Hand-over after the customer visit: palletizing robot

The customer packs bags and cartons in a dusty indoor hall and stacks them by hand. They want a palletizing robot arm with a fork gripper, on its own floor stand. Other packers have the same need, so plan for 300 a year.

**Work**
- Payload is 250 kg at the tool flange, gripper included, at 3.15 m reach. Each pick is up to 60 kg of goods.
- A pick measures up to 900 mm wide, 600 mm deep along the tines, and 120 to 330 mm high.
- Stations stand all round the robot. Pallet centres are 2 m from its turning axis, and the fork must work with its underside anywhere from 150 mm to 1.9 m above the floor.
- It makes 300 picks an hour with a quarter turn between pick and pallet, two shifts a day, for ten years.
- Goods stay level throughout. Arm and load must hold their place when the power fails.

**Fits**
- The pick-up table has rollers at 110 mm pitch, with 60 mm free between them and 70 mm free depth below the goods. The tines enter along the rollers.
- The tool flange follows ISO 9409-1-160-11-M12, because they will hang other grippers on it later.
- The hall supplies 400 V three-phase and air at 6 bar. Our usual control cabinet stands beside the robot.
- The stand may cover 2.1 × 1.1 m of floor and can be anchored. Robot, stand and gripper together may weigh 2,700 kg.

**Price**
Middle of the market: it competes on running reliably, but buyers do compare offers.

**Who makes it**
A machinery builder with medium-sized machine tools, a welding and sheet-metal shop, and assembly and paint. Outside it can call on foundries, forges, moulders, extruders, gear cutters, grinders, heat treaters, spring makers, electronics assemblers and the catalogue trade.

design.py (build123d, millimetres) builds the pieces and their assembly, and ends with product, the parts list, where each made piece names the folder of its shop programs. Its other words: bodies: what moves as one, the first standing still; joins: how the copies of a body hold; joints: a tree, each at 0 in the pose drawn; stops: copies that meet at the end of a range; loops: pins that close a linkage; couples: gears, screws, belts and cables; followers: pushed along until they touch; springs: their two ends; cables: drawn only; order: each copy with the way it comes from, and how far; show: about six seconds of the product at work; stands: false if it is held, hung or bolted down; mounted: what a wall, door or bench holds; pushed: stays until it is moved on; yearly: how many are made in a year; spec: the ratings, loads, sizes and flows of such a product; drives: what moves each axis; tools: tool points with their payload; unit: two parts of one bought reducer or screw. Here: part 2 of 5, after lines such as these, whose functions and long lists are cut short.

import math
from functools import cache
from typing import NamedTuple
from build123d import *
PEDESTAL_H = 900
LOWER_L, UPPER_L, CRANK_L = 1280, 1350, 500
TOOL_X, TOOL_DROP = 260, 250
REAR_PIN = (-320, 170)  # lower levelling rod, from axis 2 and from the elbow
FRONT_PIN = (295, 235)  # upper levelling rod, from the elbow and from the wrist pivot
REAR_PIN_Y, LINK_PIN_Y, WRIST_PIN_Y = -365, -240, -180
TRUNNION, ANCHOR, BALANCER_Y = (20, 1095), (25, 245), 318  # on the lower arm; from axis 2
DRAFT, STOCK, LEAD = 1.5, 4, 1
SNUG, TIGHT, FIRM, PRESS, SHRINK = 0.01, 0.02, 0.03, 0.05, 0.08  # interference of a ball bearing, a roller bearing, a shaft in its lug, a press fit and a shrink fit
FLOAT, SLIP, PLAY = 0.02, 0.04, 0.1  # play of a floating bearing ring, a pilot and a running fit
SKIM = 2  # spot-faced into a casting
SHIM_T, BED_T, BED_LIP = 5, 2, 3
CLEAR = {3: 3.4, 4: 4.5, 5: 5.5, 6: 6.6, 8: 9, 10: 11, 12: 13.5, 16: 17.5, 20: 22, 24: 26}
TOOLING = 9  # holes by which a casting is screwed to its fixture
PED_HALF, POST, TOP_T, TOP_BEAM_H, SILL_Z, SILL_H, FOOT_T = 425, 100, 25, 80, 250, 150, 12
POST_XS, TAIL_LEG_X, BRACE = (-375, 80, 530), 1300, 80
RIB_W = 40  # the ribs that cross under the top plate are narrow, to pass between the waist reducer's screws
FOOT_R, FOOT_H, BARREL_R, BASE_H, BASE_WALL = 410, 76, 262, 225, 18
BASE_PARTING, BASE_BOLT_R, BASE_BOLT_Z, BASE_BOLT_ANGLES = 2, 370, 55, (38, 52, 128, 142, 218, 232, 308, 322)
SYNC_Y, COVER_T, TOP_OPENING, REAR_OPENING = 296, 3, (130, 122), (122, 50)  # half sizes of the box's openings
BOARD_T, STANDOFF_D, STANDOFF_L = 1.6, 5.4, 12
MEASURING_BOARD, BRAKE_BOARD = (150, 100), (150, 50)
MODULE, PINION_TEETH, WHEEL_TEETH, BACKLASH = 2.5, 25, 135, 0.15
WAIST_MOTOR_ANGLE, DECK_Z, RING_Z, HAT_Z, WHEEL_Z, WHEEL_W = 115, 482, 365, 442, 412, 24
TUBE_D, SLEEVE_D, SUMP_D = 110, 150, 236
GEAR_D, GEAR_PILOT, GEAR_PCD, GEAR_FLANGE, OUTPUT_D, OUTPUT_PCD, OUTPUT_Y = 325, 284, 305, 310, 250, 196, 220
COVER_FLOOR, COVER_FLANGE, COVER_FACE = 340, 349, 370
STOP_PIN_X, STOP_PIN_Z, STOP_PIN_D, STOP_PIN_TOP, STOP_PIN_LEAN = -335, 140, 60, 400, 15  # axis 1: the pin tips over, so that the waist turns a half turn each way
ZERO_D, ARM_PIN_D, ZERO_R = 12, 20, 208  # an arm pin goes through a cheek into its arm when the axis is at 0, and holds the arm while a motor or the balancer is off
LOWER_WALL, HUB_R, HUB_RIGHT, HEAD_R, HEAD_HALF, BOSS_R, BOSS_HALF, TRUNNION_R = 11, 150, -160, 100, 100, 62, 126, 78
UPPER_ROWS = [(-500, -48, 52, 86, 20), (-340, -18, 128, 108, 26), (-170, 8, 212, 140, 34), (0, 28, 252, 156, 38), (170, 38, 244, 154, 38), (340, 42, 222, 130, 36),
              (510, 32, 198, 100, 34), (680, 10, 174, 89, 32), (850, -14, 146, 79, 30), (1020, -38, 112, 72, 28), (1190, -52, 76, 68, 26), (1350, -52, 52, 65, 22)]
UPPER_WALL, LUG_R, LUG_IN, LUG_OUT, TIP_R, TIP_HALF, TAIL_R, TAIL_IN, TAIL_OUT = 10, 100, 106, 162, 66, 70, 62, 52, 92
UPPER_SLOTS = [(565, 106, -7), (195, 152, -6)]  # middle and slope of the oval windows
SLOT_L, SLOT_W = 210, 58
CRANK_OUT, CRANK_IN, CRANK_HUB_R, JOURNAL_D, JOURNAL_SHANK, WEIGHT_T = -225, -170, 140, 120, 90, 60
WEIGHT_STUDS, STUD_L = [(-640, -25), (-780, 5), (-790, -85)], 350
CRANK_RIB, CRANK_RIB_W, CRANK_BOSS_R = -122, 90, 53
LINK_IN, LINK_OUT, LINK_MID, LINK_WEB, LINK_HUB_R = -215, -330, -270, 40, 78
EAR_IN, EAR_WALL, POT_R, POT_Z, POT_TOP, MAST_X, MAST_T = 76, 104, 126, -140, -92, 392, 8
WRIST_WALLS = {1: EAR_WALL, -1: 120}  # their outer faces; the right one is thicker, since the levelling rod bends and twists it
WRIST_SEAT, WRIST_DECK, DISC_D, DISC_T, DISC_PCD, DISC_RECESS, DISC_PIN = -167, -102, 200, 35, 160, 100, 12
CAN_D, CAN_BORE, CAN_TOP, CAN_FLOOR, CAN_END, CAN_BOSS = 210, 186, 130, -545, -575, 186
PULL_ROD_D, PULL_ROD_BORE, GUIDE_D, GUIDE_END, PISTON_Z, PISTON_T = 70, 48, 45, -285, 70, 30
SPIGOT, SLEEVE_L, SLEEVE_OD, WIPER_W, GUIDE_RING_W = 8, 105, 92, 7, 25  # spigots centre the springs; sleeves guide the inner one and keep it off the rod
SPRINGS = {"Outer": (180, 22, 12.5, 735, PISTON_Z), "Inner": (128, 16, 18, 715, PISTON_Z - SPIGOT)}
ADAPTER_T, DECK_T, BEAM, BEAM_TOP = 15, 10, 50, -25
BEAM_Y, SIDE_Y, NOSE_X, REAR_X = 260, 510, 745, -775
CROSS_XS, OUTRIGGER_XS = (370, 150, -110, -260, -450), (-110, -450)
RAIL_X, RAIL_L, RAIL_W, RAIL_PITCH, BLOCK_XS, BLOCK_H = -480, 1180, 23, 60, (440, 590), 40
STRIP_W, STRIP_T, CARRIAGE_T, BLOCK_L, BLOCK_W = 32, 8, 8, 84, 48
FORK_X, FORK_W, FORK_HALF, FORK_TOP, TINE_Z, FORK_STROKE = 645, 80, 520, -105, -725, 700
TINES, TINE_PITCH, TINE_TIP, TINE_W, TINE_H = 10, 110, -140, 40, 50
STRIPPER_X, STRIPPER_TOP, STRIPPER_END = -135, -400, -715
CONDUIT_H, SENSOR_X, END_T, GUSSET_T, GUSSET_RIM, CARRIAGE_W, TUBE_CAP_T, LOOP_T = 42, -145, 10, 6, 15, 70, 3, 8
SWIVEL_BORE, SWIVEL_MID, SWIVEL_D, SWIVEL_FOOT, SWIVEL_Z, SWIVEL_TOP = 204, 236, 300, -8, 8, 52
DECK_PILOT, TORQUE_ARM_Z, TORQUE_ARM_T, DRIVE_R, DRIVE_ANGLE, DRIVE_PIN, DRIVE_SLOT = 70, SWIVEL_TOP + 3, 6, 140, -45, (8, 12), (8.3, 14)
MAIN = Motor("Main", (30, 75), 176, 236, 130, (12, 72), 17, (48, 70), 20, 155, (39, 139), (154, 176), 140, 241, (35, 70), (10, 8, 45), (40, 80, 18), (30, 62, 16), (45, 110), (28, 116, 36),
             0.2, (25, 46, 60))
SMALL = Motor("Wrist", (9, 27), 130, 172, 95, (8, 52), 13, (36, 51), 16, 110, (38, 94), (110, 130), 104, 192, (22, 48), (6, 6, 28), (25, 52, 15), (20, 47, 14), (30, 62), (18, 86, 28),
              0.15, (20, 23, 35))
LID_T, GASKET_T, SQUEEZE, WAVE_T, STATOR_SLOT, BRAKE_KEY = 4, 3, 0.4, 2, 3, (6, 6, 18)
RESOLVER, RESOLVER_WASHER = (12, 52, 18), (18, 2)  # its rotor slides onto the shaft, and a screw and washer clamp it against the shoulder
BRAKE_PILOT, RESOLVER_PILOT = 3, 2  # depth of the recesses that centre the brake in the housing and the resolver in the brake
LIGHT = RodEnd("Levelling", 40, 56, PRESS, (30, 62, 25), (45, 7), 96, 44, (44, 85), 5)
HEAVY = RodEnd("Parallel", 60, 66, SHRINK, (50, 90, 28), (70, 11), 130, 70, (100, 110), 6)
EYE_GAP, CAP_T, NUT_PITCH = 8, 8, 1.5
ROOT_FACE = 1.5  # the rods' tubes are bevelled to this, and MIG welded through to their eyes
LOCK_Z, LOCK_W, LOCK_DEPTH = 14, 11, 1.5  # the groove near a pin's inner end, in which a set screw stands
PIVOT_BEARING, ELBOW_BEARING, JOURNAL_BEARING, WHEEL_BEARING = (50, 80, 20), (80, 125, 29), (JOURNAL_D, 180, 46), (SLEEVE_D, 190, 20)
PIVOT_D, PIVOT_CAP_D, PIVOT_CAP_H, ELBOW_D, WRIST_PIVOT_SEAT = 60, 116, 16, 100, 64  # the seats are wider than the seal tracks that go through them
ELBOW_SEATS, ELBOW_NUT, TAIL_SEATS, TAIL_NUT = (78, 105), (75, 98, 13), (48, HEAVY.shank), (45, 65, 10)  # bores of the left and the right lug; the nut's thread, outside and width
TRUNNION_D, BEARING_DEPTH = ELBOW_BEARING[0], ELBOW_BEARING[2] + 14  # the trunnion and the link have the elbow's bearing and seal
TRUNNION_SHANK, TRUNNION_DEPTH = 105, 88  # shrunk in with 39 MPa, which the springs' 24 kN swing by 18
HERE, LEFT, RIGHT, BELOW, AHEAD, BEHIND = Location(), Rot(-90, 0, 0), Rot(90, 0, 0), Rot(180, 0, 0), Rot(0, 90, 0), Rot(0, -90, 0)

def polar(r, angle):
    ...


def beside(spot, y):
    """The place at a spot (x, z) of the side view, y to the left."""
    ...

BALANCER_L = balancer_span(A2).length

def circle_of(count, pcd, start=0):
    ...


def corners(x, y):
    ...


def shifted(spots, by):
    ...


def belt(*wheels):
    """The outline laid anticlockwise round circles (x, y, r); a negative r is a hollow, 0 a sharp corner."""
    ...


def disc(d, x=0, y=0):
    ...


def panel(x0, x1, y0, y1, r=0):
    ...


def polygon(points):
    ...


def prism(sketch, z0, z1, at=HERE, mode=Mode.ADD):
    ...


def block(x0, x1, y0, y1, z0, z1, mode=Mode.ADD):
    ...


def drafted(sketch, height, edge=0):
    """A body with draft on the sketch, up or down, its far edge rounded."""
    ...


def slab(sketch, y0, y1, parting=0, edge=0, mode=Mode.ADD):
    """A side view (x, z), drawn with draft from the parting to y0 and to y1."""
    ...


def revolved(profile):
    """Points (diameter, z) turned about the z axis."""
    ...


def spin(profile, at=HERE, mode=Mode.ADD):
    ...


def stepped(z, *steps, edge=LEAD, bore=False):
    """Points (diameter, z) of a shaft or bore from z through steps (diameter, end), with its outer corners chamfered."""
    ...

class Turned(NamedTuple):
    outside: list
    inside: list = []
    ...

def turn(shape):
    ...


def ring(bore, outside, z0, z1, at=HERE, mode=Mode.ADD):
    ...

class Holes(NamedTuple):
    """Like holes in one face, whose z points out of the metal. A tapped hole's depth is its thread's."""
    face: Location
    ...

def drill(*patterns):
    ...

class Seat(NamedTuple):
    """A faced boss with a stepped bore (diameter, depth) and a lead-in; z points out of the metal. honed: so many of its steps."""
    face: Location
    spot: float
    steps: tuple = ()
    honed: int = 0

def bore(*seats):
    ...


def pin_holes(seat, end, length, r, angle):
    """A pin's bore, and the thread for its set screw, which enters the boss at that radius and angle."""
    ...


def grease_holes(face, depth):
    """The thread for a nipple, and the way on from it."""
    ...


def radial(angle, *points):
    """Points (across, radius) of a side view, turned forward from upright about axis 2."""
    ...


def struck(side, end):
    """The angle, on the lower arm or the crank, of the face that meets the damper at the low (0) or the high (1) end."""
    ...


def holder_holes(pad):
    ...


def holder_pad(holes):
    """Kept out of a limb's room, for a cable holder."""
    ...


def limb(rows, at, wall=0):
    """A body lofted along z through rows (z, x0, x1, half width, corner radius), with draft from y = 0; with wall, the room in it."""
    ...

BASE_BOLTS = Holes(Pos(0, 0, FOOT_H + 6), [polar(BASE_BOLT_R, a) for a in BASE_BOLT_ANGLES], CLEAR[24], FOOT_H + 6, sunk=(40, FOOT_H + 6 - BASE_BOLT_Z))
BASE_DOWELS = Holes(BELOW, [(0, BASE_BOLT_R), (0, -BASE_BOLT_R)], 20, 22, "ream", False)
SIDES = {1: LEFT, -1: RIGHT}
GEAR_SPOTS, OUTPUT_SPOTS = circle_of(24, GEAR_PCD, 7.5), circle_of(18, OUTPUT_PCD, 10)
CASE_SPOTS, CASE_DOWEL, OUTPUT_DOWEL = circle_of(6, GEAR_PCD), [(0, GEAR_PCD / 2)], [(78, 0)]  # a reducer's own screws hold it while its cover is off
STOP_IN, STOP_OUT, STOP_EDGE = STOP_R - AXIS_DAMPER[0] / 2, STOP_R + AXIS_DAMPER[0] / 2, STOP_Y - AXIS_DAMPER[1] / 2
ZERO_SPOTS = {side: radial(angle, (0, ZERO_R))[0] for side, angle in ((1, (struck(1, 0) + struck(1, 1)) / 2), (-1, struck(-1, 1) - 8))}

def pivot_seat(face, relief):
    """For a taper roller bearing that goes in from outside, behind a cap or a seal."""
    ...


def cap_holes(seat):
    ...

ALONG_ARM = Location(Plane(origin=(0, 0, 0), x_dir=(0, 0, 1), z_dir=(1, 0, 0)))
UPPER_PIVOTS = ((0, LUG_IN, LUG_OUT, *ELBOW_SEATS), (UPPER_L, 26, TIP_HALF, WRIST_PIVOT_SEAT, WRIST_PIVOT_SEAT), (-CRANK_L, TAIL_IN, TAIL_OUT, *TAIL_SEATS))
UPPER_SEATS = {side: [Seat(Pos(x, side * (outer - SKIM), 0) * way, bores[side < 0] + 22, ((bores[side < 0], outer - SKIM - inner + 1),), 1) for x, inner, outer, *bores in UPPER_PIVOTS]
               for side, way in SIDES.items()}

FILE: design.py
# The left lugs of the elbow and the tail are faced inside too, for the sleeves against which the nuts clamp them
UPPER_PADS = [Seat(Pos(x, inner + SKIM, 0) * RIGHT, sleeve + 6, ((d, 3),)) for (x, inner, _, d, _), sleeve in zip(UPPER_PIVOTS[::2], (ELBOW_D, HEAVY.shank))]
WRIST_LOCK_Y = 45
WRIST_LOCK = Holes(Pos(UPPER_L, WRIST_LOCK_Y, -TIP_R) * Rot(0, 180, 0), [(0, 0)], 10, TIP_R - WRIST_PIVOT_SEAT / 2 + 2, "tap")
UPPER_HOLDERS = [holder_holes(Pos(260, 0, 205) * BELOW), holder_holes(Pos(1095, 0, -20))]  # under the hump, and under the window near the wrist


@cache
def upper_arm_outside():
    with BuildPart() as body:
        add(limb(UPPER_ROWS, ALONG_ARM))
        slab(belt((0, 0, LUG_R), (110, 120, 40), (-80, 130, 40)), -LUG_OUT, LUG_OUT, edge=8)
        slab(disc(2 * TIP_R, UPPER_L), -TIP_HALF, TIP_HALF, edge=6)
        slab(disc(2 * TAIL_R, -CRANK_L), -TAIL_OUT, TAIL_OUT, edge=6)
    return body.part


@cache
def upper_arm_room():
    with BuildPart() as room:
        add(limb(UPPER_ROWS[1:], ALONG_ARM, UPPER_WALL))
        block(UPPER_L - 72, UPPER_L + 10, -100, 100, -100, 100, Mode.SUBTRACT)
        for holes in UPPER_HOLDERS:
            holder_pad(holes)
        for side in SIDES:
            prism(belt((0, 0, LUG_R), (100, 100, 36), (-70, 110, 36)), -side * LUG_IN, -side * 200, RIGHT, Mode.SUBTRACT)
        prism(belt((-130, -110, 30), (300, -110, 30), (300, 70, 30), (0, 120, 30), (-130, 80, 30)), -LUG_IN + 0.5, LUG_IN - 0.5, RIGHT)
        prism(belt((-CRANK_L - 80, -80, 20), (-120, -80, 20), (-120, 90, 20), (-CRANK_L + 110, 95, -30), (-CRANK_L + 60, 110, 20), (-CRANK_L - 80, 110, 20)), -TAIL_IN, TAIL_IN, RIGHT)
        for x, z, slope in UPPER_SLOTS:
            dx, dz = polar((SLOT_L - SLOT_W) / 2, slope)
            slab(belt((x - dx, z - dz, SLOT_W / 2 + 3), (x + dx, z + dz, SLOT_W / 2 + 3)), -190, 190)
        prism(belt((UPPER_L - 90, 5, 24), (UPPER_L, 0, 38)), -26, 26, RIGHT)
        for x, _, half, left, right in UPPER_PIVOTS:
            slab(disc(left - 2 * STOCK, x), 0, half + 30)
            slab(disc(right - 2 * STOCK, x), -half - 30, 0)
        slab(belt((1085, 50, 16), (1165, 35, 16), (1165, 110, 16), (1085, 125, 16)), -34, 34, edge=12)
    return room.part


def make_upper_arm():
    with BuildPart() as arm:
        add(upper_arm_outside())
        add(upper_arm_room(), mode=Mode.SUBTRACT)
        bore(*UPPER_SEATS[1], *UPPER_SEATS[-1], *UPPER_PADS)
        drill(WRIST_LOCK, *UPPER_HOLDERS)
    return arm.part


# ---------------------------------------------------------------- crank and counterweight
CRANK_MID, JOURNAL_Y = -198, HUB_RIGHT + 4
CRANK_SEAT = Seat(Pos(0, CRANK_OUT, 0) * RIGHT, 2 * CRANK_HUB_R + 8, ((OUTPUT_D, -CRANK_OUT - OUTPUT_Y),), 1)
CRANK_HOLES = Holes(Pos(0, -OUTPUT_Y, 0) * RIGHT, OUTPUT_SPOTS, 16, OUTPUT_Y + CRANK_IN, "tap")
CRANK_DOWEL = Holes(CRANK_HOLES.face, OUTPUT_DOWEL, 12, 25, "ream", False)
CRANK_ZERO_HOLE = Holes(beside(ZERO_SPOTS[-1], CRANK_OUT + 3) * RIGHT, [(0, 0)], ARM_PIN_D, 20, "ream", False)
CRANK_PIN_SEAT = Seat(Pos(-CRANK_L, -EYE_GAP - HEAVY.width / 2, 0) * LEFT, 112)
CRANK_PIN_HOLES = pin_holes(CRANK_PIN_SEAT, HEAVY, HEAVY.depth + 1, CRANK_BOSS_R, -90)
CRANK_JOURNAL_SEAT = Seat(Pos(0, JOURNAL_Y, 0) * LEFT, JOURNAL_D + 32, ((JOURNAL_SHANK, JOURNAL_Y + OUTPUT_Y + 1),), 1)
WEIGHT_PADS = [Seat(Pos(-720, y, -25) * way, 270) for y, way in ((CRANK_OUT, RIGHT), (CRANK_IN, LEFT))]
CRANK_STUD_HOLES = Holes(Pos(0, CRANK_OUT, 0) * RIGHT, WEIGHT_STUDS, CLEAR[20], CRANK_IN - CRANK_OUT)
CRANK_TOOLING = Holes(Pos(0, CRANK_OUT, 0) * RIGHT, [(-170, 70), (-170, -70), (-573, 45), (-573, -48)], TOOLING, CRANK_IN - CRANK_OUT)


@cache
def crank_outside():
    with BuildPart() as body:
        slab(belt((0, 0, CRANK_HUB_R), (-790, 5, 45), (-795, -90, 45), (-600, -265, -200)), CRANK_OUT + 3, CRANK_IN - 3, CRANK_MID, 6)
        slab(belt((-CRANK_L, 0, CRANK_RIB_W / 2), (-HUB_R - 8 - CRANK_RIB_W / 2, 0, CRANK_RIB_W / 2)), CRANK_MID, CRANK_RIB, CRANK_MID, 8)
        for end, back in enumerate((1, -1)):  # the faces that meet the dampers
            for foot, heel, y in ((100, 90, CRANK_IN - 3), (STOP_IN - 2, 68, -STOP_EDGE)):
                slab(polygon(radial(struck(-1, end), *[(0, foot), (back * heel, foot), (back * 45, STOP_OUT), (0, STOP_OUT)][::back])), CRANK_OUT + 3, y, CRANK_MID)
        slab(disc(2 * CRANK_HUB_R - 6), CRANK_OUT - STOCK, CRANK_IN, CRANK_MID)
        slab(belt(*[(*spot, 36) for spot in WEIGHT_STUDS]), CRANK_OUT - STOCK, CRANK_IN + STOCK, CRANK_MID)
        spin([(0, CRANK_MID), (JOURNAL_D + 26, CRANK_MID), (JOURNAL_D + 22, JOURNAL_Y + STOCK), (0, JOURNAL_Y + STOCK)], LEFT)
        spin([(0, -140), (124, -140), (110, -115), (102, STOCK), (0, STOCK)], CRANK_PIN_SEAT.face)
    return body.part


@cache
def crank_room():
    with BuildPart() as room:
        slab(disc(JOURNAL_SHANK - 2 * STOCK), CRANK_OUT - 30, JOURNAL_Y + 30, CRANK_MID)
        slab(disc(54, -CRANK_L), CRANK_OUT - 30, -10, CRANK_MID)
        slab(belt((110 - CRANK_L, 0, 21), (-HUB_R - 65, 0, 21)), CRANK_OUT - 60, CRANK_RIB - 24, CRANK_MID, 10)  # the rib is hollow from behind
    return room.part


def make_crank():
    with BuildPart() as crank:
        add(crank_outside())
        add(crank_room(), mode=Mode.SUBTRACT)
        bore(CRANK_SEAT, CRANK_PIN_SEAT, CRANK_JOURNAL_SEAT, *WEIGHT_PADS)
        drill(CRANK_HOLES, CRANK_DOWEL, CRANK_ZERO_HOLE, CRANK_STUD_HOLES, CRANK_TOOLING, *CRANK_PIN_HOLES)
    return crank.part


WEIGHT_FACES = [Seat(Pos(-720, side * WEIGHT_T / 2, -35) * way, 390) for side, way in SIDES.items()]
WEIGHT_HOLES = Holes(Pos(0, -WEIGHT_T / 2, 0) * RIGHT, WEIGHT_STUDS, CLEAR[20], WEIGHT_T)


@cache
def weight_outside():
    with BuildPart() as body:
        slab(belt((-600, 55, 25), (-828, 40, 40), (-833, -123, 35), (-770, -130, 25), (-700, -95, -42), (-600, -28, 25)), -WEIGHT_T / 2 - 3, WEIGHT_T / 2 + 3)
    return body.part


def make_counterweight():
    with BuildPart() as weight:
        add(weight_outside())
        bore(*WEIGHT_FACES)
        drill(WEIGHT_HOLES)
    return weight.part


# ---------------------------------------------------------------- elbow link
LINK_ROOM = BEARING_DEPTH + 8  # depth of the room behind the large bearing
LINK_SEATS = [Seat(Pos(0, LINK_IN, 0) * LEFT, 2 * LINK_HUB_R + 8, ((ELBOW_BEARING[1] - TIGHT, BEARING_DEPTH), (ELBOW_BEARING[1] - 12, LINK_ROOM)), 1),
              pivot_seat(Pos(0, LINK_OUT, 0) * RIGHT, LINK_IN - LINK_OUT - LINK_ROOM + 1)]
LINK_CAP_HOLES = cap_holes(LINK_SEATS[1])
LINK_FRONT = Seat(beside(FRONT_PIN, LINK_PIN_Y) * LEFT, 96)
LINK_REAR = Seat(beside(REAR_PIN, REAR_PIN_Y) * RIGHT, 96)
LINK_FRONT_END, LINK_REAR_END = LINK_PIN_Y - LIGHT.depth - 4, LINK_MID + LINK_WEB / 2 + 6
LINK_PIN_HOLES = [pin_holes(LINK_FRONT, LIGHT, LINK_PIN_Y - LINK_FRONT_END, 44, -40), pin_holes(LINK_REAR, LIGHT, LINK_REAR_END - REAR_PIN_Y, 47, 150)]
LINK_TOOLING = Holes(Pos(0, LINK_MID - LINK_WEB / 2, 0) * RIGHT, [(-225, 135), (205, 178), (0, 168), (-110, 75), (110, 105)], TOOLING, LINK_WEB)


@cache
def link_outside():
    with BuildPart() as body:
        slab(belt((0, 0, BOSS_R - 4), (*FRONT_PIN, 42), (0, 420, -220), (*REAR_PIN, 46)), LINK_MID - LINK_WEB / 2, LINK_MID + LINK_WEB / 2, LINK_MID, 6)
        slab(disc(2 * BOSS_R + 2), LINK_OUT - STOCK, LINK_MID, LINK_MID)
        slab(disc(2 * LINK_HUB_R), LINK_MID - LINK_WEB / 2 - 4, LINK_IN + STOCK, LINK_MID, 2)
        slab(disc(88, *FRONT_PIN), LINK_FRONT_END, LINK_PIN_Y + STOCK, LINK_MID)
        slab(disc(96, *REAR_PIN), REAR_PIN_Y - STOCK, LINK_REAR_END, LINK_MID)
    return body.part


@cache
def link_room():
    with BuildPart() as room:
        wide, floor = ELBOW_BEARING[1] - 12 - 2 * STOCK, LINK_IN - LINK_ROOM + STOCK
        spin([(0, LINK_OUT - 30), (62, LINK_OUT - 30), (65, LINK_MID), (65, floor), (wide, floor), (wide - 4, LINK_IN + 30), (0, LINK_IN + 30)], LEFT)
    return room.part


def make_link():
    with BuildPart() as link:
        add(link_outside())
        add(link_room(), mode=Mode.SUBTRACT)
        bore(*LINK_SEATS, LINK_FRONT, LINK_REAR)
        drill(LINK_CAP_HOLES, LINK_TOOLING, *LINK_PIN_HOLES[0], *LINK_PIN_HOLES[1])
    return link.part


# ---------------------------------------------------------------- wrist housing
EAR_SEATS = {side: pivot_seat(Pos(0, side * BOSS_HALF, 0) * way, BOSS_HALF - EAR_IN + 1) for side, way in SIDES.items()}
EAR_CAP_HOLES = {side: cap_holes(seat) for side, seat in EAR_SEATS.items()}
WRIST_PIN_SEAT = Seat(beside(FRONT_PIN, WRIST_PIN_Y) * RIGHT, 96)
WRIST_PIN_HOLES = pin_holes(WRIST_PIN_SEAT, LIGHT, -WRIST_PIN_Y - EAR_IN, 41, 90)
POT_SEAT = Seat(Pos(TOOL_X, 0, POT_Z) * BELOW, 2 * POT_R + 16, ((SMALL.rim + 6, POT_TOP - POT_Z + 2),), 1)
POT_SPOTS = circle_of(8, 210, 22.5)
POT_HOLES = Holes(POT_SEAT.face, POT_SPOTS, 10, 21, "tap", False)
MAST_FACE, MAST_SPOTS = Pos(MAST_X, 0, POT_Z + 26) * AHEAD * Rot(0, 0, 90), [(-22, 0), (22, 0)]
MAST_HOLES = Holes(MAST_FACE, MAST_SPOTS, 8, 18, "tap", False)
WRIST_TOOLING = [Holes(Pos(0, side * WRIST_WALLS[side], 0) * way, [(90, side * 10), (110, side * 65), (180, side * 55), *[(250, 150), (305, 20)] * (side < 0)], TOOLING, WRIST_WALLS[side] - EAR_IN)
                 for side, way in SIDES.items()]


def wrist_wall(side):
    if side > 0:
        return belt((0, 0, BOSS_R), (165, POT_Z + 25, 18), (320, POT_Z + 25, 18), (320, POT_TOP - 6, 18), (250, 20, -80))
    return belt((0, 0, BOSS_R), (165, POT_Z + 25, 18), (320, POT_Z + 25, 18), (*FRONT_PIN, 46), (90, 175, -110))


@cache
def wrist_outside():
    with BuildPart() as body:
        spin([(0, POT_Z - STOCK), (2 * POT_R, POT_Z - STOCK), (2 * POT_R, POT_TOP - 8), (2 * POT_R - 16, POT_TOP), (0, POT_TOP)], Pos(TOOL_X, 0, 0))
        prism(panel(2 * TOOL_X - MAST_X, MAST_X, -EAR_IN, EAR_IN), POT_Z + 6, POT_TOP - 2)
        for side in SIDES:
            slab(wrist_wall(side), side * EAR_IN, side * WRIST_WALLS[side], side * EAR_IN, 8)
            slab(disc(2 * BOSS_R + 4), side * EAR_IN, side * (BOSS_HALF + STOCK), side * EAR_IN)
        slab(disc(84, *FRONT_PIN), -EAR_IN, WRIST_PIN_Y - STOCK, -EAR_IN)
    return body.part


@cache
def wrist_room():
    with BuildPart() as room:
        prism(disc(SMALL.rim - 2, TOOL_X), POT_Z - 35, POT_TOP + 2)
        prism(disc(64), -BOSS_HALF - 10, BOSS_HALF + 10, RIGHT)
    return room.part


def make_wrist_housing():
    with BuildPart() as housing:
        add(wrist_outside())
        add(wrist_room(), mode=Mode.SUBTRACT)
        bore(*EAR_SEATS.values(), WRIST_PIN_SEAT, POT_SEAT)
        drill(*EAR_CAP_HOLES.values(), POT_HOLES, MAST_HOLES, *WRIST_TOOLING, *WRIST_PIN_HOLES)
    return housing.part


# ---------------------------------------------------------------- balancer housing
CAN_RIM = CAN_D + 16
CAN_MOUTH = Seat(Pos(0, 0, CAN_TOP), CAN_RIM + 8, ((CAN_BORE + 6, 8),))
CAN_GUIDE = Seat(Pos(0, 0, CAN_END) * BELOW, 150, ((PULL_ROD_D + 10, WIPER_W + GUIDE_RING_W), (PULL_ROD_D + 4, CAN_FLOOR + 12 - CAN_END + 1)))
CAN_PIN_SEAT = Seat(Pos(0, -CAN_BOSS, 0) * RIGHT, 164, ((TRUNNION_SHANK, TRUNNION_DEPTH),), 1)
CAN_CAP_HOLES = Holes(CAN_MOUTH.face, circle_of(8, CAN_RIM - 18, 22.5), 8, 16, "tap", False)
CAN_RING_HOLES = Holes(CAN_GUIDE.face, circle_of(4, 104, 45), 6, 13, "tap", False)
CAN_LOCK = Holes(Pos(0, TRUNNION_DEPTH / 2 - CAN_BOSS, -80) * BELOW, [(0, 0)], 10, 82 - TRUNNION_SHANK / 2, "tap")  # in the middle of the fit, which the moment doesn't load
CAN_GREASE_SEAT = Seat(Pos(0, 5 - CAN_D / 2, CAN_END + WIPER_W + GUIDE_RING_W / 2) * RIGHT, 20)
CAN_GREASE = grease_holes(CAN_GREASE_SEAT.face, (CAN_D - PULL_ROD_D) / 2 - 8)


@cache
def can_outside():
    with BuildPart() as body:
        spin([(0, CAN_END - 7), (138, CAN_END - STOCK), (142, CAN_END + 3), (CAN_D - 30, CAN_END + 5), (CAN_D - 8, CAN_END + 12), (CAN_D, CAN_END + 26), (CAN_D, CAN_TOP - 55),
              (CAN_RIM, CAN_TOP - 32), (CAN_RIM, CAN_TOP + 3), (0, CAN_TOP + 7)])
        spin([(0, -135), (176, -135), (152, STOCK - 1), (0, STOCK + 1)], CAN_PIN_SEAT.face)
    return body.part


@cache
def can_room():
    with BuildPart() as room:
        spin([(0, CAN_END - 62), (PULL_ROD_D - 4, CAN_END - 60), (PULL_ROD_D - 4, CAN_FLOOR + 12), (SLEEVE_OD - 2, CAN_FLOOR + 12), (SLEEVE_OD + 3, CAN_FLOOR),
              (CAN_BORE - 5, CAN_FLOOR), (CAN_BORE, CAN_FLOOR + 14), (CAN_BORE, CAN_TOP + 70), (0, CAN_TOP + 74)])
        spin([(0, -115), (TRUNNION_SHANK - 2 * STOCK, -115), (TRUNNION_SHANK - 2 * STOCK, 40), (0, 42)], CAN_PIN_SEAT.face)
    return room.part


def make_balancer_housing():
    with BuildPart() as housing:
        add(can_outside())
        add(can_room(), mode=Mode.SUBTRACT)
        bore(CAN_MOUTH, CAN_GUIDE, CAN_PIN_SEAT, CAN_GREASE_SEAT)
        drill(CAN_CAP_HOLES, CAN_RING_HOLES, CAN_LOCK, *CAN_GREASE)
    return housing.part


# ---------------------------------------------------------------- motors inside
def up(z):
    return Pos(0, 0, z)


def down(z):
    return Pos(0, 0, z) * BELOW


def tie_spots(m):
    x, y = m.tie
    return [(x, y), (-y, x), (-x, -y), (y, -x)]


def flipped(spots):
    """The same spots, seen from below."""
    return [(x, -y) for x, y in spots]


def motor_outline(m):
    """A square with hollow corners, through which the mounting screws are reached."""
    edge, middle = m.side / 2 - 4, m.bolt[1] + 4
    corner = [(edge, middle - m.notch - 4, 4), (middle, middle, -m.notch), (middle - m.notch - 4, edge, 4)]
    return belt(*[(x * c - y * s, x * s + y * c, r) for c, s in ((1, 0), (0, 1), (-1, 0), (0, -1)) for x, y, r in corner])


def front_bearing_z(m):
    return m.flange + 8 - m.front[2]


def rear_bearing_z(m):
    return m.wall[1] - 4 - WAVE_T - m.rear[2]


def brake_spots(m):
    return circle_of(3, m.brake[1] - 14)


def motor_socket(m):
    return Pos(0, -m.side / 2, m.end - 19) * RIGHT


def motor_housing_bore(m):
    return stepped(m.flange, (m.bore, m.stack[1]), (m.bore - 6, m.wall[0]), (m.rear[1] + SNUG, m.wall[1] - 4), (m.rear[1] - 8, m.wall[1]),
                   (m.brake[1] + SLIP, m.wall[1] + BRAKE_PILOT), (m.room, m.end), edge=0.5, bore=True)


def motor_earth(m):
    return Holes(up(m.wall[1] + BRAKE_PILOT), [polar(m.brake[1] / 2 + 4.5, -65)], 4, 10, "tap", False)


def stator_lock(m):
    """Its set screw stands in the stator's slot, and clocks it."""
    return Holes(Pos(0, -m.side / 2, sum(m.stack) / 2) * RIGHT, [(0, 0)], 6, (m.side - m.bore) / 2 + 1, "tap")


def motor_housing_holes(m):
    return [motor_earth(m), Holes(down(m.flange), flipped(tie_spots(m)), 6, 19, "tap", False), Holes(up(m.end), tie_spots(m), 6, 15, "tap", False),
            Holes(up(m.wall[1]), brake_spots(m), 6, m.wall[1] - m.wall[0], "tap"), Holes(up(m.wall[1] + BRAKE_PILOT), [(0, -m.brake[1] / 2 - 4.5)], 7, m.wall[1] + BRAKE_PILOT - m.wall[0]),
            Holes(motor_socket(m), [(0, 0)], m.socket[0], (m.side - m.room) / 2 + 2, "tap", sunk=(m.socket[0] + 10, 3), fine=1.5)]


def motor_housing_outside(m):
    middle = (m.flange + m.end) / 2
    with BuildPart() as body:
        add([up(middle) * drafted(motor_outline(m), z - middle) for z in (m.flange - 3, m.end + 3)])
    return body.part


def make_motor_housing(m):
    with BuildPart() as housing:
        add(motor_housing_outside(m))
        spin([(0, m.flange - 9), (300, m.flange - 9), (300, m.flange), *motor_housing_bore(m), (300, m.end), (300, m.end + 9), (0, m.end + 9)], mode=Mode.SUBTRACT)
        drill(*motor_housing_holes(m), stator_lock(m))
    return housing.part


def motor_flange(m):
    d, outside, _ = m.front
    return Turned(stepped(-7, (m.pilot - SLIP, 0), (m.rim, m.flange), (m.bore - SLIP, m.flange + 4), (outside + 18, m.flange + 8), edge=0.5),
                  stepped(-7, (d + 15, 3), (d + 4, 5), (outside - 10, front_bearing_z(m)), (outside - SNUG, m.flange + 8), edge=0.5, bore=True), ((m.pilot - 3.2, -4.5, -1.85),))


def motor_flange_holes(m):
    return [Holes(BELOW, corners(m.bolt[1], m.bolt[1]), CLEAR[m.bolt[0]], m.flange), Holes(BELOW, flipped(tie_spots(m)), CLEAR[6], m.flange, sunk=(11, 7))]


def make_motor_flange(m):
    with BuildPart() as flange:
        turn(motor_flange(m))
        prism(panel(-m.side / 2, m.side / 2, -m.side / 2, m.side / 2), -10, 40, mode=Mode.INTERSECT)
        drill(*motor_flange_holes(m))
    return flange.part


NOSE_ROOT = -8  # the shoulder that a pinion bears on


def motor_shaft(m):
    return Turned(stepped(-m.nose[1], (m.nose[0] - TIGHT, NOSE_ROOT), (m.front[0] + SNUG, m.flange + 8), (m.rotor[0] + 4, m.stack[0]), (m.rotor[0] + PRESS, m.stack[1] + 2),
                          (m.rear[0] + 6, rear_bearing_z(m)), (m.rear[0] + SNUG, m.wall[1] - 2), (m.brake[0] + TIGHT, m.wall[1] + m.brake[2]),
                          (RESOLVER[0] - FLOAT, m.wall[1] + m.brake[2] + RESOLVER[2] - 1), edge=0.5))

def key_place(m, brake):
    """Where a key lies: x along the shaft, z out from the floor of its seat; and its sizes. DIN 6885."""
    d, z, key = (m.brake[0], m.wall[1] + m.brake[2] / 2, BRAKE_KEY) if brake else (m.nose[0], (NOSE_ROOT - m.nose[1]) / 2, m.key)
    return Pos(d / 2 - key[1] / 2 - 0.5, 0, z) * AHEAD, key


def key_outline(key):
    width, _, length = key
    return belt(((width - length) / 2, 0, width / 2), ((length - width) / 2, 0, width / 2))


def nose_hole(m):
    return Holes(down(-m.nose[1]), [(0, 0)], m.bolt[0] - 2, 24, "tap", False)


def tail_hole(m):
    return Holes(up(motor_shaft(m).outside[-1][1]), [(0, 0)], 5, 15, "tap", False)


def make_motor_shaft(m):
    with BuildPart() as shaft:
        turn(motor_shaft(m))
        for brake in (False, True):
            place, key = key_place(m, brake)
            prism(key_outline(key), 0, key[1], place, Mode.SUBTRACT)
        drill(nose_hole(m), tail_hole(m))
    return shaft.part


def make_plate(outline, thickness, *holes):
    """A cut plate on z = 0."""
    with BuildPart() as plate:
        extrude(outline, thickness)
        if holes:
            drill(*holes)
    return plate.part


def pierced(outline, *cuts):
    """The outline less holes (diameter, spots) and windows (sketches)."""
    with BuildSketch() as sketch:
        add(outline)
        for cut in cuts:
            if isinstance(cut, Sketch):
                add(cut, mode=Mode.SUBTRACT)
            else:
                with Locations(*cut[1]):
                    Circle(cut[0] / 2, mode=Mode.SUBTRACT)
    return sketch.sketch


def lid_outline(m):
    edge, half = m.side / 2 - 1, m.notch + 9
    notches = [Pos(x, y) * panel(-half, half, -half, half, m.notch) for x, y in corners(m.bolt[1] + 13, m.bolt[1] + 13)]
    return pierced(panel(-edge, edge, -edge, edge), *notches, (CLEAR[6], tie_spots(m)))


def make_motor_lid(m):
    return make_plate(lid_outline(m), LID_T)


def make_lid_gasket(m):
    return make_plate(pierced(lid_outline(m), disc(m.room)), GASKET_T)


def keyway_top(m):
    return m.nose[0] / 2 + m.key[1] / 2 - 0.2


def keyway(m, z0, z1):
    """In a hub on the motor's nose."""
    block(0, keyway_top(m), -m.key[0] / 2, m.key[0] / 2, z0, z1, Mode.SUBTRACT)


# ---------------------------------------------------------------- waist gears
def gear_outline(teeth):
    """Involute teeth of 20 degrees, the first on +x."""
    pitch_r = MODULE * teeth / 2
    base_r, root_r, tip_r = pitch_r * math.cos(math.radians(20)), pitch_r - 1.25 * MODULE, pitch_r + MODULE

    def half(r):
        roll = math.acos(min(base_r / r, 1))
        return math.degrees((math.pi * MODULE / 2 - BACKLASH) / (2 * pitch_r) + math.tan(math.radians(20)) - math.radians(20) - math.tan(roll) + roll)

    radii, step = [max(base_r, root_r), pitch_r, tip_r], 360 / teeth
    with BuildLine() as tooth:
        for side in (-1, 1):
            ThreePointArc(*[polar(r, side * half(r)) for r in radii])
            if base_r > root_r:
                Line(polar(root_r, side * half(base_r)), polar(base_r, side * half(base_r)))
        Line(polar(tip_r, -half(tip_r)), polar(tip_r, half(tip_r)))
        Line(polar(root_r, half(root_r)), polar(root_r, step - half(root_r)))
    with BuildSketch() as sketch:
        make_face([edge.rotate(Axis.Z, k * step) for k in range(teeth) for edge in tooth.edges()])
    return sketch.sketch


PINION_Z = (-MAIN.nose[1] - 1, -MAIN.nose[1] + WHEEL_W + 2)
PINION = Turned(stepped(PINION_Z[0], (MODULE * (PINION_TEETH + 2), PINION_Z[1]), (50, NOSE_ROOT), edge=0), stepped(PINION_Z[0], (MAIN.nose[0], NOSE_ROOT), edge=0.5, bore=True))
WHEEL_BORE = SLEEVE_D + 0.05
WHEEL = Turned(stepped(0, (MODULE * (WHEEL_TEETH + 2), WHEEL_W), (SLEEVE_D + 12, HAT_Z - WHEEL_Z), edge=0), stepped(0, (WHEEL_BORE, HAT_Z - WHEEL_Z), bore=True))
WHEEL_SPOTS = circle_of(8, 184)
WHEEL_HOLES = Holes(up(WHEEL_W), WHEEL_SPOTS, CLEAR[8], WHEEL_W, sunk=(15, 9))
WHEEL_TOOLING = Holes(up(WHEEL_W), circle_of(4, 270), TOOLING, WHEEL_W)


def make_waist_pinion():
    with BuildPart() as pinion:
        prism(gear_outline(PINION_TEETH), *PINION_Z)
        prism(disc(50), PINION_Z[1], NOSE_ROOT)
        spin([(0, PINION_Z[0]), *PINION.inside, (0, NOSE_ROOT)], mode=Mode.SUBTRACT)
        keyway(MAIN, PINION_Z[0], NOSE_ROOT)
    return pinion.part


def make_waist_wheel():
    with BuildPart() as wheel:
        prism(gear_outline(WHEEL_TEETH), 0, WHEEL_W)
        prism(disc(SLEEVE_D + 12), WHEEL_W, HAT_Z - WHEEL_Z)
        spin([(0, 0), *WHEEL.inside, (0, HAT_Z - WHEEL_Z)], mode=Mode.SUBTRACT)
        drill(WHEEL_HOLES, WHEEL_TOOLING)
    return wheel.part


# ---------------------------------------------------------------- turned pieces
def make_turned(shape, *holes):
    with BuildPart() as piece:
        turn(shape)
        if holes:
            drill(*holes)
    return piece.part


def threaded_end(d, z0, z1, pitch=NUT_PITCH):
    """Relief groove and thread of a shaft's end; z0 is the shoulder's side."""
    relief = z0 + math.copysign(3.15, z1 - z0)
    return (d - 1.6 * pitch, *sorted((z0, relief))), (d, pitch, *sorted((relief, z1)))


def with_threads(outside, *ends, inside=(), lock=(), fillets=(), reliefs=()):
    """lock: the diameter and the place of a groove for a set screw."""
    groove = [(lock[0] - 2 * LOCK_DEPTH, lock[1] - LOCK_W / 2, lock[1] + LOCK_W / 2)] if lock else []
    return Turned(outside, list(inside), (*(relief for relief, _ in ends), *groove), tuple(cut for _, cut in ends), fillets, reliefs)


def puller_hole(shape):
    """In a shaft's end, for the ram that draws it in or out."""
    return Holes(down(shape.outside[0][1]), [(0, 0)], 16, 28, "tap", False)


def rod_bearing_z(end):
    return EYE_GAP + (end.width - end.bearing[2]) / 2


def rod_pin(end):
    d, _, width = end.bearing
    seat = rod_bearing_z(end) + width
    tip = seat + end.nut[1] + 3
    return with_threads(stepped(-end.depth, (end.shank + end.fit, 0), (end.shank + 8, 4), (d + 8, seat - width), (d + TIGHT, seat - 4), (d, tip)), threaded_end(d, seat - 4, tip),
                        lock=(end.shank, LOCK_Z - end.depth))


def rod_cap(end, hole=0):
    """On the eye's outer face; its spigot holds the bearing's outer ring."""
    reach, outside = (end.width - end.bearing[2]) / 2, end.bearing[1]
    return Turned(stepped(-reach, (outside - 0.1, 0), (end.eye, CAP_T)), stepped(-reach, (outside - 9, 2), (hole, CAP_T), bore=True) if hole else
                  stepped(-reach, (outside - 9, 3), bore=True)[:-2] + [(outside - 9, 3), (0, 3), (0, CAP_T)])


TAIL_RING = rod_cap(HEAVY, HEAVY.shank + 1)


def eye_spots(end):
    return circle_of(4, (end.eye + end.bearing[1]) / 2, 45)


def rod_cap_holes(end):
    return Holes(up(CAP_T), eye_spots(end), CLEAR[end.screw], CAP_T)


def eye_outline(end):
    width, length = end.neck
    return belt((0, 0, end.eye / 2), (length - 4, 4 - width / 2, 4), (length - 4, width / 2 - 4, 4))


def eye_seat(end):
    return Seat(up(end.width / 2), 3 * end.neck[1], ((end.bearing[1] - TIGHT, (end.width + end.bearing[2]) / 2), (end.bearing[1] - 8, end.width + 0.5)))


def eye_holes(end):
    return Holes(up(end.width / 2), eye_spots(end), end.screw, 12, "tap", False)


def eye_outside(end):
    with BuildPart() as body:
        add([drafted(eye_outline(end), end.width / 2 + STOCK), drafted(eye_outline(end), -end.width / 2, 3)])
    return body.part


def eye_room(end):
    d, half = end.bearing[1] - 14, end.width / 2 + 25
    return revolved([(0, -half), (d - 3, -half), (d, 0), (d - 3, half), (0, half)])


def make_eye(end):
    """Its neck points along +x, and is welded to a tube."""
    with BuildPart() as eye:
        add(eye_outside(end))
        bore(eye_seat(end))
        drill(eye_holes(end))
    return eye.part


CONE_Y = BOSS_HALF - 10  # outer end of a pivot bearing
PIVOT_TIP = CONE_Y + 14
# z runs to the right on the wrist shaft, the trunnion and the elbow shaft, and to the left on the tail pin and the sleeves.
# The wrist shaft is drawn in to its collar by its own thread, and kept there by a set screw in its groove.
WRIST_SHAFT = with_threads(stepped(-PIVOT_TIP, (50, 4 - CONE_Y), (50 + TIGHT, -90), (PIVOT_D, -TIP_HALF), (WRIST_PIVOT_SEAT + FIRM, TIP_HALF - SKIM), (70, EAR_IN - 1), (PIVOT_D, 90),
                                   (50 + TIGHT, CONE_Y - 4), (50, PIVOT_TIP), edge=0.5),
                           threaded_end(50, 4 - CONE_Y, -PIVOT_TIP), threaded_end(50, CONE_Y - 4, PIVOT_TIP), lock=(WRIST_PIVOT_SEAT, -WRIST_LOCK_Y))
TRUNNION_MOUTH, TRUNNION_CONE = CAN_BOSS - BALANCER_Y, 14 - BOSS_HALF
TRUNNION_PIN = with_threads(stepped(TRUNNION_MOUTH - TRUNNION_DEPTH, (TRUNNION_SHANK + SHRINK, TRUNNION_MOUTH + 2), (ELBOW_D, TRUNNION_CONE), (TRUNNION_D + TIGHT, -78), (TRUNNION_D - 4, 70),
                                    (50 + TIGHT, CONE_Y - 4), (50, PIVOT_TIP)),
                            threaded_end(50, CONE_Y - 4, PIVOT_TIP), lock=(TRUNNION_SHANK, TRUNNION_MOUTH - TRUNNION_DEPTH / 2),
                            fillets=((ELBOW_D, TRUNNION_MOUTH + 2, 1), (TRUNNION_D + TIGHT, TRUNNION_CONE, 1.5)))
# The elbow shaft and the tail pin go in from the right, and are tight in both lugs. The left lug backs the sleeve and the bearings while they are pressed,
# and the nut then clamps lug, sleeve and inner rings against the shoulder
ELBOW_BORE, ELBOW_CONE_Y, ELBOW_PAD_Y, ELBOW_NUT_Y, SPACER_HALF = ELBOW_BEARING[0], HEAD_HALF - 14, LUG_IN + SKIM, LUG_OUT - SKIM, HEAD_HALF - BEARING_DEPTH
LINK_CONES, LINK_NECK_D = (14 - LINK_IN, -LINK_OUT - 10), 66
LINK_NECK = (LINK_CONES[0] + ELBOW_BEARING[2] + 4, LINK_CONES[1] - PIVOT_BEARING[2] - 6)
ELBOW_SHAFT = with_threads(stepped(-ELBOW_NUT_Y - 16, (ELBOW_NUT[0], 4 - ELBOW_NUT_Y), (ELBOW_SEATS[0] + FIRM, 4 - ELBOW_PAD_Y), (ELBOW_BORE + SNUG, 0), (ELBOW_BORE + TIGHT, ELBOW_CONE_Y),
                                   (ELBOW_D, LUG_IN - 2), (ELBOW_SEATS[1] + FIRM, LUG_OUT), (ELBOW_D, LINK_CONES[0]), (ELBOW_BORE + TIGHT, LINK_NECK[0]), (LINK_NECK_D, LINK_NECK[1]),
                                   (50 + TIGHT, LINK_CONES[1] - 4), (50, LINK_CONES[1] + 14)),
                           threaded_end(ELBOW_NUT[0], 4 - ELBOW_NUT_Y, -ELBOW_NUT_Y - 16, 2), threaded_end(50, LINK_CONES[1] - 4, LINK_CONES[1] + 14),
                           fillets=((ELBOW_BORE + TIGHT, ELBOW_CONE_Y, 1.5), (ELBOW_BORE + TIGHT, LINK_CONES[0], 1.5), (LINK_NECK_D, LINK_NECK[0], 3), (50 + TIGHT, LINK_NECK[1], 3)),
                           reliefs=((ELBOW_BORE - 1, -SPACER_HALF, SPACER_HALF),))
ELBOW_SLEEVE = Turned(stepped(ELBOW_CONE_Y, (ELBOW_D, ELBOW_PAD_Y)), stepped(ELBOW_CONE_Y, (ELBOW_BORE + PLAY, ELBOW_PAD_Y), bore=True))
# Its length sets the bearings' preload; its collar lies in the cored bore, and keeps it in the shaft's way
ELBOW_SPACER = Turned(stepped(-SPACER_HALF, (90, -15), (106, 15), (90, SPACER_HALF), edge=0.5), stepped(-SPACER_HALF, (ELBOW_BORE + PLAY, SPACER_HALF), bore=True))
TAIL_HALF, TAIL_PAD_Y, TAIL_NUT_Y = HEAVY.bearing[2] / 2, TAIL_IN + SKIM, TAIL_OUT - SKIM
TAIL_PIN = with_threads(stepped(-TAIL_OUT, (TAIL_SEATS[1] + FIRM, -TAIL_HALF), (50 + TIGHT, TAIL_HALF - 2), (TAIL_SEATS[0] + FIRM, TAIL_NUT_Y - 4), (TAIL_NUT[0], TAIL_NUT_Y + 13), edge=0.5),
                        threaded_end(TAIL_NUT[0], TAIL_NUT_Y - 4, TAIL_NUT_Y + 13), fillets=((50 + TIGHT, -TAIL_HALF, 1),))
TAIL_SLEEVE = Turned(stepped(TAIL_HALF, (HEAVY.shank, TAIL_PAD_Y), edge=0.5), stepped(TAIL_HALF, (TAIL_SEATS[0] + PLAY, TAIL_PAD_Y), bore=True))
JOURNAL = Turned(stepped(-60, (JOURNAL_SHANK + SHRINK, 0), (JOURNAL_D + TIGHT, JOURNAL_BEARING[2])), stepped(-60, (55, JOURNAL_BEARING[2]), bore=True))
PIVOT_CAP = Turned(stepped(-4, (PIVOT_BEARING[1] - 0.1, 0), (PIVOT_CAP_D, PIVOT_CAP_H)), [(74, -4), (74, 8), (0, 8), (0, PIVOT_CAP_H)])
PIVOT_CAP_HOLES = Holes(up(PIVOT_CAP_H), circle_of(4, PIVOT_CAP_D - 18, 45), CLEAR[6], PIVOT_CAP_H, sunk=(11, 7))
PIVOT_CAP_NIPPLE = Holes(up(PIVOT_CAP_H), [(0, 0)], 10, PIVOT_CAP_H - 8, "tap", fine=1)
STOP_PIN = Turned(stepped(-20, (STOP_PIN_D, STOP_PIN_TOP - STOP_PIN_Z), edge=2))  # in a runaway it bends, and is renewed
STOP_PIN_HOLE = Holes(Pos(STOP_PIN_D / 2, 0, 0) * AHEAD, [(0, 0)], 16.5, STOP_PIN_D)
CABLE_TUBE = Turned(stepped(BASE_H - 30, (TUBE_D + PRESS, DECK_Z + 10)), stepped(BASE_H - 30, (TUBE_D - 12, DECK_Z + 10), edge=2, bore=True))

GEAR_COVER = Turned(stepped(GEAR_FLANGE, (GEAR_D + 5, COVER_FLANGE), (276, COVER_FACE), edge=2), stepped(GEAR_FLANGE, (GEAR_PILOT, 333), (256, COVER_FLOOR), (80, COVER_FACE - 9), (MAIN.pilot, COVER_FACE), bore=True))
OIL_SPOTS = [(0, 113), (0, -113)]
GEAR_COVER_HOLES = [Holes(up(COVER_FLANGE), GEAR_SPOTS, CLEAR[12], COVER_FLANGE - GEAR_FLANGE), Holes(up(COVER_FACE), corners(MAIN.bolt[1], MAIN.bolt[1]), 12, 18, "tap", False),
                    Holes(up(COVER_FACE), OIL_SPOTS, 20, COVER_FACE - COVER_FLOOR, "tap", fine=1.5)]
WRIST_GEAR_D, WRIST_GEAR_PILOT, WRIST_OUTPUT_D, WRIST_ROOF = 189, 160, 134, WRIST_SEAT + 36
WRIST_GEAR_SPOTS, WRIST_OUTPUT_SPOTS = circle_of(16, 175, 11.25), circle_of(9, 76, 20)
WRIST_COVER = Turned(stepped(WRIST_SEAT, (232, POT_Z), (SMALL.rim + 6 - SLIP, WRIST_DECK)), stepped(WRIST_SEAT, (WRIST_GEAR_PILOT, WRIST_ROOF), (60, WRIST_DECK - 9), (SMALL.pilot, WRIST_DECK), bore=True))
WRIST_COVER_HOLES = [Holes(down(WRIST_SEAT), POT_SPOTS, CLEAR[10], POT_Z - WRIST_SEAT), Holes(down(WRIST_SEAT), WRIST_GEAR_SPOTS, 8, 17, "tap", False),
                     Holes(up(WRIST_DECK), corners(SMALL.bolt[1], SMALL.bolt[1]), 8, 17, "tap", False),
                     Holes(up(WRIST_DECK), circle_of(2, WRIST_GEAR_PILOT - 11), 10, WRIST_DECK - WRIST_ROOF, "tap", fine=1),  # oil is filled and sucked out from above
                     Holes(Pos(0, 116, WRIST_SEAT + 10) * LEFT, [(0, 0)], 4, 2, through=False)]  # stands over the tool disc's mark when axis 4 is at 0
# ISO 9409-1-160-11-M12: eleven M12 and a pin of 12 on a circle of 160, round a recess of 100 H7; the gripper uses every second thread
DISC_DOWEL, DISC_THREADS = circle_of(12, DISC_PCD)[:1], circle_of(12, DISC_PCD)[1:]
DISC_SPOTS = DISC_THREADS[::2]
TOOL_DISC = Turned(stepped(0, (DISC_D, DISC_T)), stepped(0, (DISC_RECESS, 8), (40, DISC_T - 4), (WRIST_OUTPUT_D, DISC_T), bore=True))
TOOL_DISC_HOLES = [Holes(down(8), WRIST_OUTPUT_SPOTS, CLEAR[12], DISC_T - 12, sunk=(20, 13)), Holes(BELOW, DISC_THREADS, 12, 24, "tap", False), Holes(BELOW, DISC_DOWEL, DISC_PIN, 12, "ream", False),
                   Holes(Pos(0, DISC_D / 2, DISC_T - 8) * LEFT, [(0, 0)], 4, 2, through=False)]
# The flange that carries the swivel stands 1 clear of the deck, so that the welded plate can't tilt it
ROTOR_SPOTS, ROTOR_SCREW_Z = circle_of(4, (SWIVEL_BORE + SWIVEL_MID) / 2, 45), 1 - ADAPTER_T
TOOL_ADAPTER = Turned(stepped(-ADAPTER_T - 6, (DECK_PILOT - 2 * PLAY, -ADAPTER_T), (DISC_D, ROTOR_SCREW_Z), (SWIVEL_MID, SWIVEL_FOOT), (SWIVEL_BORE - SLIP, 0), (DISC_RECESS - SLIP, 6), edge=0.5),
                      stepped(-ADAPTER_T - 6, (50, 6), bore=True))
TOOL_ADAPTER_HOLES = [Holes(HERE, DISC_SPOTS, CLEAR[12], ADAPTER_T), Holes(HERE, DISC_DOWEL, DISC_PIN, ADAPTER_T, "ream"),
                      Holes(up(SWIVEL_FOOT), ROTOR_SPOTS, CLEAR[6], SWIVEL_FOOT - ROTOR_SCREW_Z)]

CAN_CAP_T = 20
BALANCER_CAP = Turned(stepped(-6, (CAN_BORE + 6 - 0.1, 0), (CAN_RIM, CAN_CAP_T), edge=2), [*stepped(-6, (GUIDE_D, 12), bore=True)[:2], (GUIDE_D, 12), (0, 12), (0, CAN_CAP_T)])
BALANCER_CAP_HOLES = Holes(up(CAN_CAP_T), CAN_CAP_HOLES.spots, CLEAR[8], CAN_CAP_T, sunk=(14, 9))
BREATHER_HOLE = Holes(up(CAN_CAP_T), [(0, 0)], 20, CAN_CAP_T - 12, "tap", fine=1.5)
JACK_HOLES = Holes(up(CAN_CAP_T), [(0, 65), (0, -65)], 12, CAN_CAP_T + 6, "tap")  # two screws press the piston down while the balancer is hung on or taken off
ROD_FOOT, ROD_SHOULDER, ROD_TOP, PISTON_THREAD = HEAVY.neck[1] - BALANCER_L, PISTON_Z - 2 * SPIGOT, PISTON_Z + PISTON_T - 4, 64
PULL_ROD = with_threads(stepped(ROD_FOOT, (60, ROD_FOOT + 30), (PULL_ROD_D - PLAY, ROD_SHOULDER), (PISTON_THREAD, ROD_TOP)), threaded_end(PISTON_THREAD, ROD_SHOULDER, ROD_TOP, 2),
                        inside=[(PULL_ROD_BORE, ROD_FOOT), *stepped(ROD_FOOT, (PULL_ROD_BORE, ROD_TOP - 140), (50, ROD_TOP), edge=0.5, bore=True)[2:]])
PISTON = Turned(stepped(-2 * SPIGOT, *[(outside - 2 * wire - 1, z - PISTON_Z) for outside, wire, _, _, z in reversed(SPRINGS.values())], (CAN_BORE - 6, PISTON_T)),
                stepped(-2 * SPIGOT, (PISTON_THREAD, 22), (PISTON_THREAD + 4, PISTON_T), bore=True), threads=((-PISTON_THREAD, 2, -2 * SPIGOT, 22),))
PISTON_HOLES = Holes(up(PISTON_T), [(48, 0), (-48, 0)], 8, 15, through=False)  # for a pin spanner
SPRING_SLEEVE = Turned(stepped(-SLEEVE_L, (SLEEVE_OD, 0)), stepped(-SLEEVE_L, (PULL_ROD_D - 2 * PLAY, 0), bore=True))


def make_spring(outside, wire, _coils, _free, top):
    with BuildPart() as spring:
        ring(outside - 2 * wire, outside, 0, top - CAN_FLOOR)
    return spring.part


# ---------------------------------------------------------------- sawn lengths
class Tube(NamedTuple):
    """Along x from 0; w lies along y and h along z; h = 0 is round, wall = 0 solid. Bevels lean an end by tan x z."""
    w: float
    h: float
    wall: float
    length: float
    bevels: tuple = (0, 0)

    @property
    def corner(self):
        return 1.5 * self.wall


def make_tube(t, *holes):
    with BuildSketch(Plane.YZ) as section:
        if not t.h:
            Circle(t.w / 2)
            Circle(t.w / 2 - t.wall, mode=Mode.SUBTRACT)
        elif t.wall:
            RectangleRounded(t.w, t.h, t.corner)
            RectangleRounded(t.w - 2 * t.wall, t.h - 2 * t.wall, t.corner - t.wall, mode=Mode.SUBTRACT)
        else:
            Rectangle(t.w, t.h)
    with BuildPart() as tube:
        if any(t.bevels):
            extrude(Pos(-2 * t.h, 0, 0) * section.sketch, t.length + 4 * t.h)
            start, end = (t.h * math.tan(math.radians(b)) for b in t.bevels)
            prism(polygon([(-start, -t.h), (t.length - end, -t.h), (t.length + end, t.h), (start, t.h)]), -t.w, t.w, RIGHT, Mode.INTERSECT)
        else:
            extrude(section.sketch, t.length)
        if holes:
            drill(*holes)
    return tube.part


def make_rod_tube(t):
    """Both ends are bevelled for their welds."""
    with BuildPart() as tube:
        prism(panel(-t.h / 2, t.h / 2, -t.w / 2, t.w / 2) if t.h else disc(t.w), 0, t.length, AHEAD)
        chamfer(tube.faces().filter_by(Axis.X).edges(), t.wall - ROOT_FACE)
        add(make_tube(t), mode=Mode.INTERSECT)
    return tube.part


TOP_Z, SILL_TOP = PEDESTAL_H - SHIM_T - TOP_T, SILL_Z + SILL_H
BRACE_FROM, BRACE_TO = (POST_XS[2] + POST / 2, TOP_Z - 75), (TAIL_LEG_X - 130, SILL_TOP)
BRACE_SLOPE = math.degrees(math.atan2(BRACE_FROM[1] - BRACE_TO[1], BRACE_TO[0] - BRACE_FROM[0]))
BEAM_LOW = BEAM_TOP - BEAM
RAIL_Z = BEAM_LOW - STRIP_T - BED_T
FORK_BEAM_TOP = RAIL_Z - BLOCK_H - BED_T - CARRIAGE_T
RAIL_SPOTS = [(20 + k * RAIL_PITCH, 0) for k in range(RAIL_L // RAIL_PITCH + 1)]
STRIP_HOLES = Holes(down(-STRIP_T / 2), RAIL_SPOTS, 6, STRIP_T, "tap")
TUBES = {
    "Pedestal leg": Tube(POST, POST, 5, TOP_Z - FOOT_T),
    "Pedestal post": Tube(POST, POST, 5, TOP_Z - TOP_BEAM_H - SILL_TOP),
    "Tail leg": Tube(POST, POST, 5, SILL_TOP - FOOT_T),
    "Top side beam": Tube(POST, TOP_BEAM_H, 5, POST_XS[2] - POST_XS[0] - POST),
    "Top cross beam": Tube(POST, TOP_BEAM_H, 5, 2 * (PED_HALF - POST)),
    "Long rib": Tube(RIB_W, TOP_BEAM_H, 4, POST_XS[2] - POST_XS[0] - POST),
    "Cross rib": Tube(RIB_W, TOP_BEAM_H, 4, PED_HALF - POST - RIB_W / 2),
    "Side sill": Tube(POST, SILL_H, 5, POST_XS[2] - POST_XS[0] - POST),
    "Tail sill": Tube(POST, SILL_H, 5, TAIL_LEG_X - POST_XS[2] - POST),
    "Cross sill": Tube(POST, SILL_H, 5, 2 * (PED_HALF - POST)),
    "Brace": Tube(BRACE, BRACE, 4, math.dist(BRACE_FROM, BRACE_TO), (-BRACE_SLOPE, 90 - BRACE_SLOPE)),
    "Parallel rod tube": Tube(60, 90, 6, LOWER_L - 2 * HEAVY.neck[1]),
    "Lower rod tube": Tube(35, 0, 8, LOWER_L - 2 * LIGHT.neck[1]),
    "Upper rod tube": Tube(35, 0, 8, UPPER_L - 2 * LIGHT.neck[1]),
    "Guide tube": Tube(GUIDE_D - PLAY, 0, 5 - PLAY / 2, CAN_TOP + 12 - GUIDE_END),
    "Main beam": Tube(BEAM, BEAM, 2.5, NOSE_X - END_T - REAR_X - BEAM / 2),
    "Cross tube": Tube(BEAM, BEAM, 2.5, 2 * BEAM_Y - BEAM),
    "Outrigger": Tube(BEAM, BEAM, 2, SIDE_Y - BEAM_Y - BEAM),
    "Side beam": Tube(BEAM, BEAM, 2, OUTRIGGER_XS[0] - REAR_X),
    "Rear beam": Tube(BEAM, BEAM, 2.5, 2 * SIDE_Y + BEAM),
    "Rail strip": Tube(STRIP_W, STRIP_T, 0, RAIL_L),
    "Stripper post": Tube(BEAM, BEAM, 2, BEAM_LOW - STRIPPER_END),
    "Stripper rail": Tube(BEAM, 30, 2, 2 * SIDE_Y - BEAM),
    "Stripper stile": Tube(BEAM, 30, 2, STRIPPER_TOP - STRIPPER_END - 60),
    "Fork beam": Tube(FORK_W, 60, 4, 2 * FORK_HALF - 80),
    "Fork post": Tube(FORK_W, 40, 5, FORK_TOP - TINE_Z - 40),
    "Tine beam": Tube(FORK_W, 40, 5, 2 * FORK_HALF),
    "Tine": Tube(TINE_W, TINE_H, 3, FORK_X + FORK_W - 30 - TINE_TIP - 20, (-40, 50)),
}
MAIN_BEAM_HOLES = Holes(Pos(RAIL_X - REAR_X - BEAM / 2, 0, -BEAM / 2) * BELOW, RAIL_SPOTS, 8, TUBES["Main beam"].wall)  # the tap and the rail's screws pass into the beam


# ---------------------------------------------------------------- cut plates
TOP_PLATE_HOLES = [Holes(up(TOP_T), BASE_BOLTS.spots, 24, TOP_T, "tap"), Holes(up(TOP_T), BASE_DOWELS.spots, 20, 20 - SHIM_T, "ream", False)]
TOP_PLATE_END, TOP_PLATE_BORE = POST_XS[2] + POST / 2, 520
SHIM_ANGLES = [(first + second) / 2 for first, second in zip(BASE_BOLT_ANGLES[::2], BASE_BOLT_ANGLES[1::2])]  # one under each pair of the base's bolts
SHIM_R, SHIM_HOLE_Y = polar(BASE_BOLT_R, BASE_BOLT_ANGLES[1] - SHIM_ANGLES[0])
LEVELLING_HOLE = Holes(up(FOOT_T), [(75, 0)], 16, FOOT_T, "tap")  # a screw levels the pedestal before it is grouted
BOARD_PLACES = {"Measuring board": Pos(0, -52, 0), "Brake board": Pos(0, 42, 0)}
BOARD_SPOTS = {name: corners(size[0] / 2 - 5, size[1] / 2 - 5) for name, size in (("Measuring board", MEASURING_BOARD), ("Brake board", BRAKE_BOARD))}
STANDOFF_SPOTS = [(x, y + BOARD_PLACES[name].position.Y) for name, spots in BOARD_SPOTS.items() for x, y in spots]
STANDOFF_HOLES = Holes(up(COVER_T), STANDOFF_SPOTS, STANDOFF_D, COVER_T)
BUTTON_SPOTS, BATTERY_SPOT = [(-60 + 40 * k, 95) for k in range(4)], (104, -40)
SOCKETS = {"Signal socket": (55, 24, 25), "Tool socket": (55, -24, 25), "Air bulkhead": (100, 24, 16)}  # x, y, thread
POWER_SPOT, POWER_WINDOW, EARTH_SPOT = (-50, 0), (113, 36), (100, -24)
POWER_HOLES = Holes(up(COVER_T), shifted(corners(65, 16), POWER_SPOT), 4, COVER_T, "tap")  # rectangular connector, size 24 B: four M4 on 130 x 32
BLOCK_SPOTS = [(x + dx, dy) for x in BLOCK_XS for dx, dy in corners(17.5, 17.5)]  # size 25 carriage: four M6 on 35 x 35
RAM_SPOTS = corners(23.25, 23.25)  # ISO 15552, bore 50
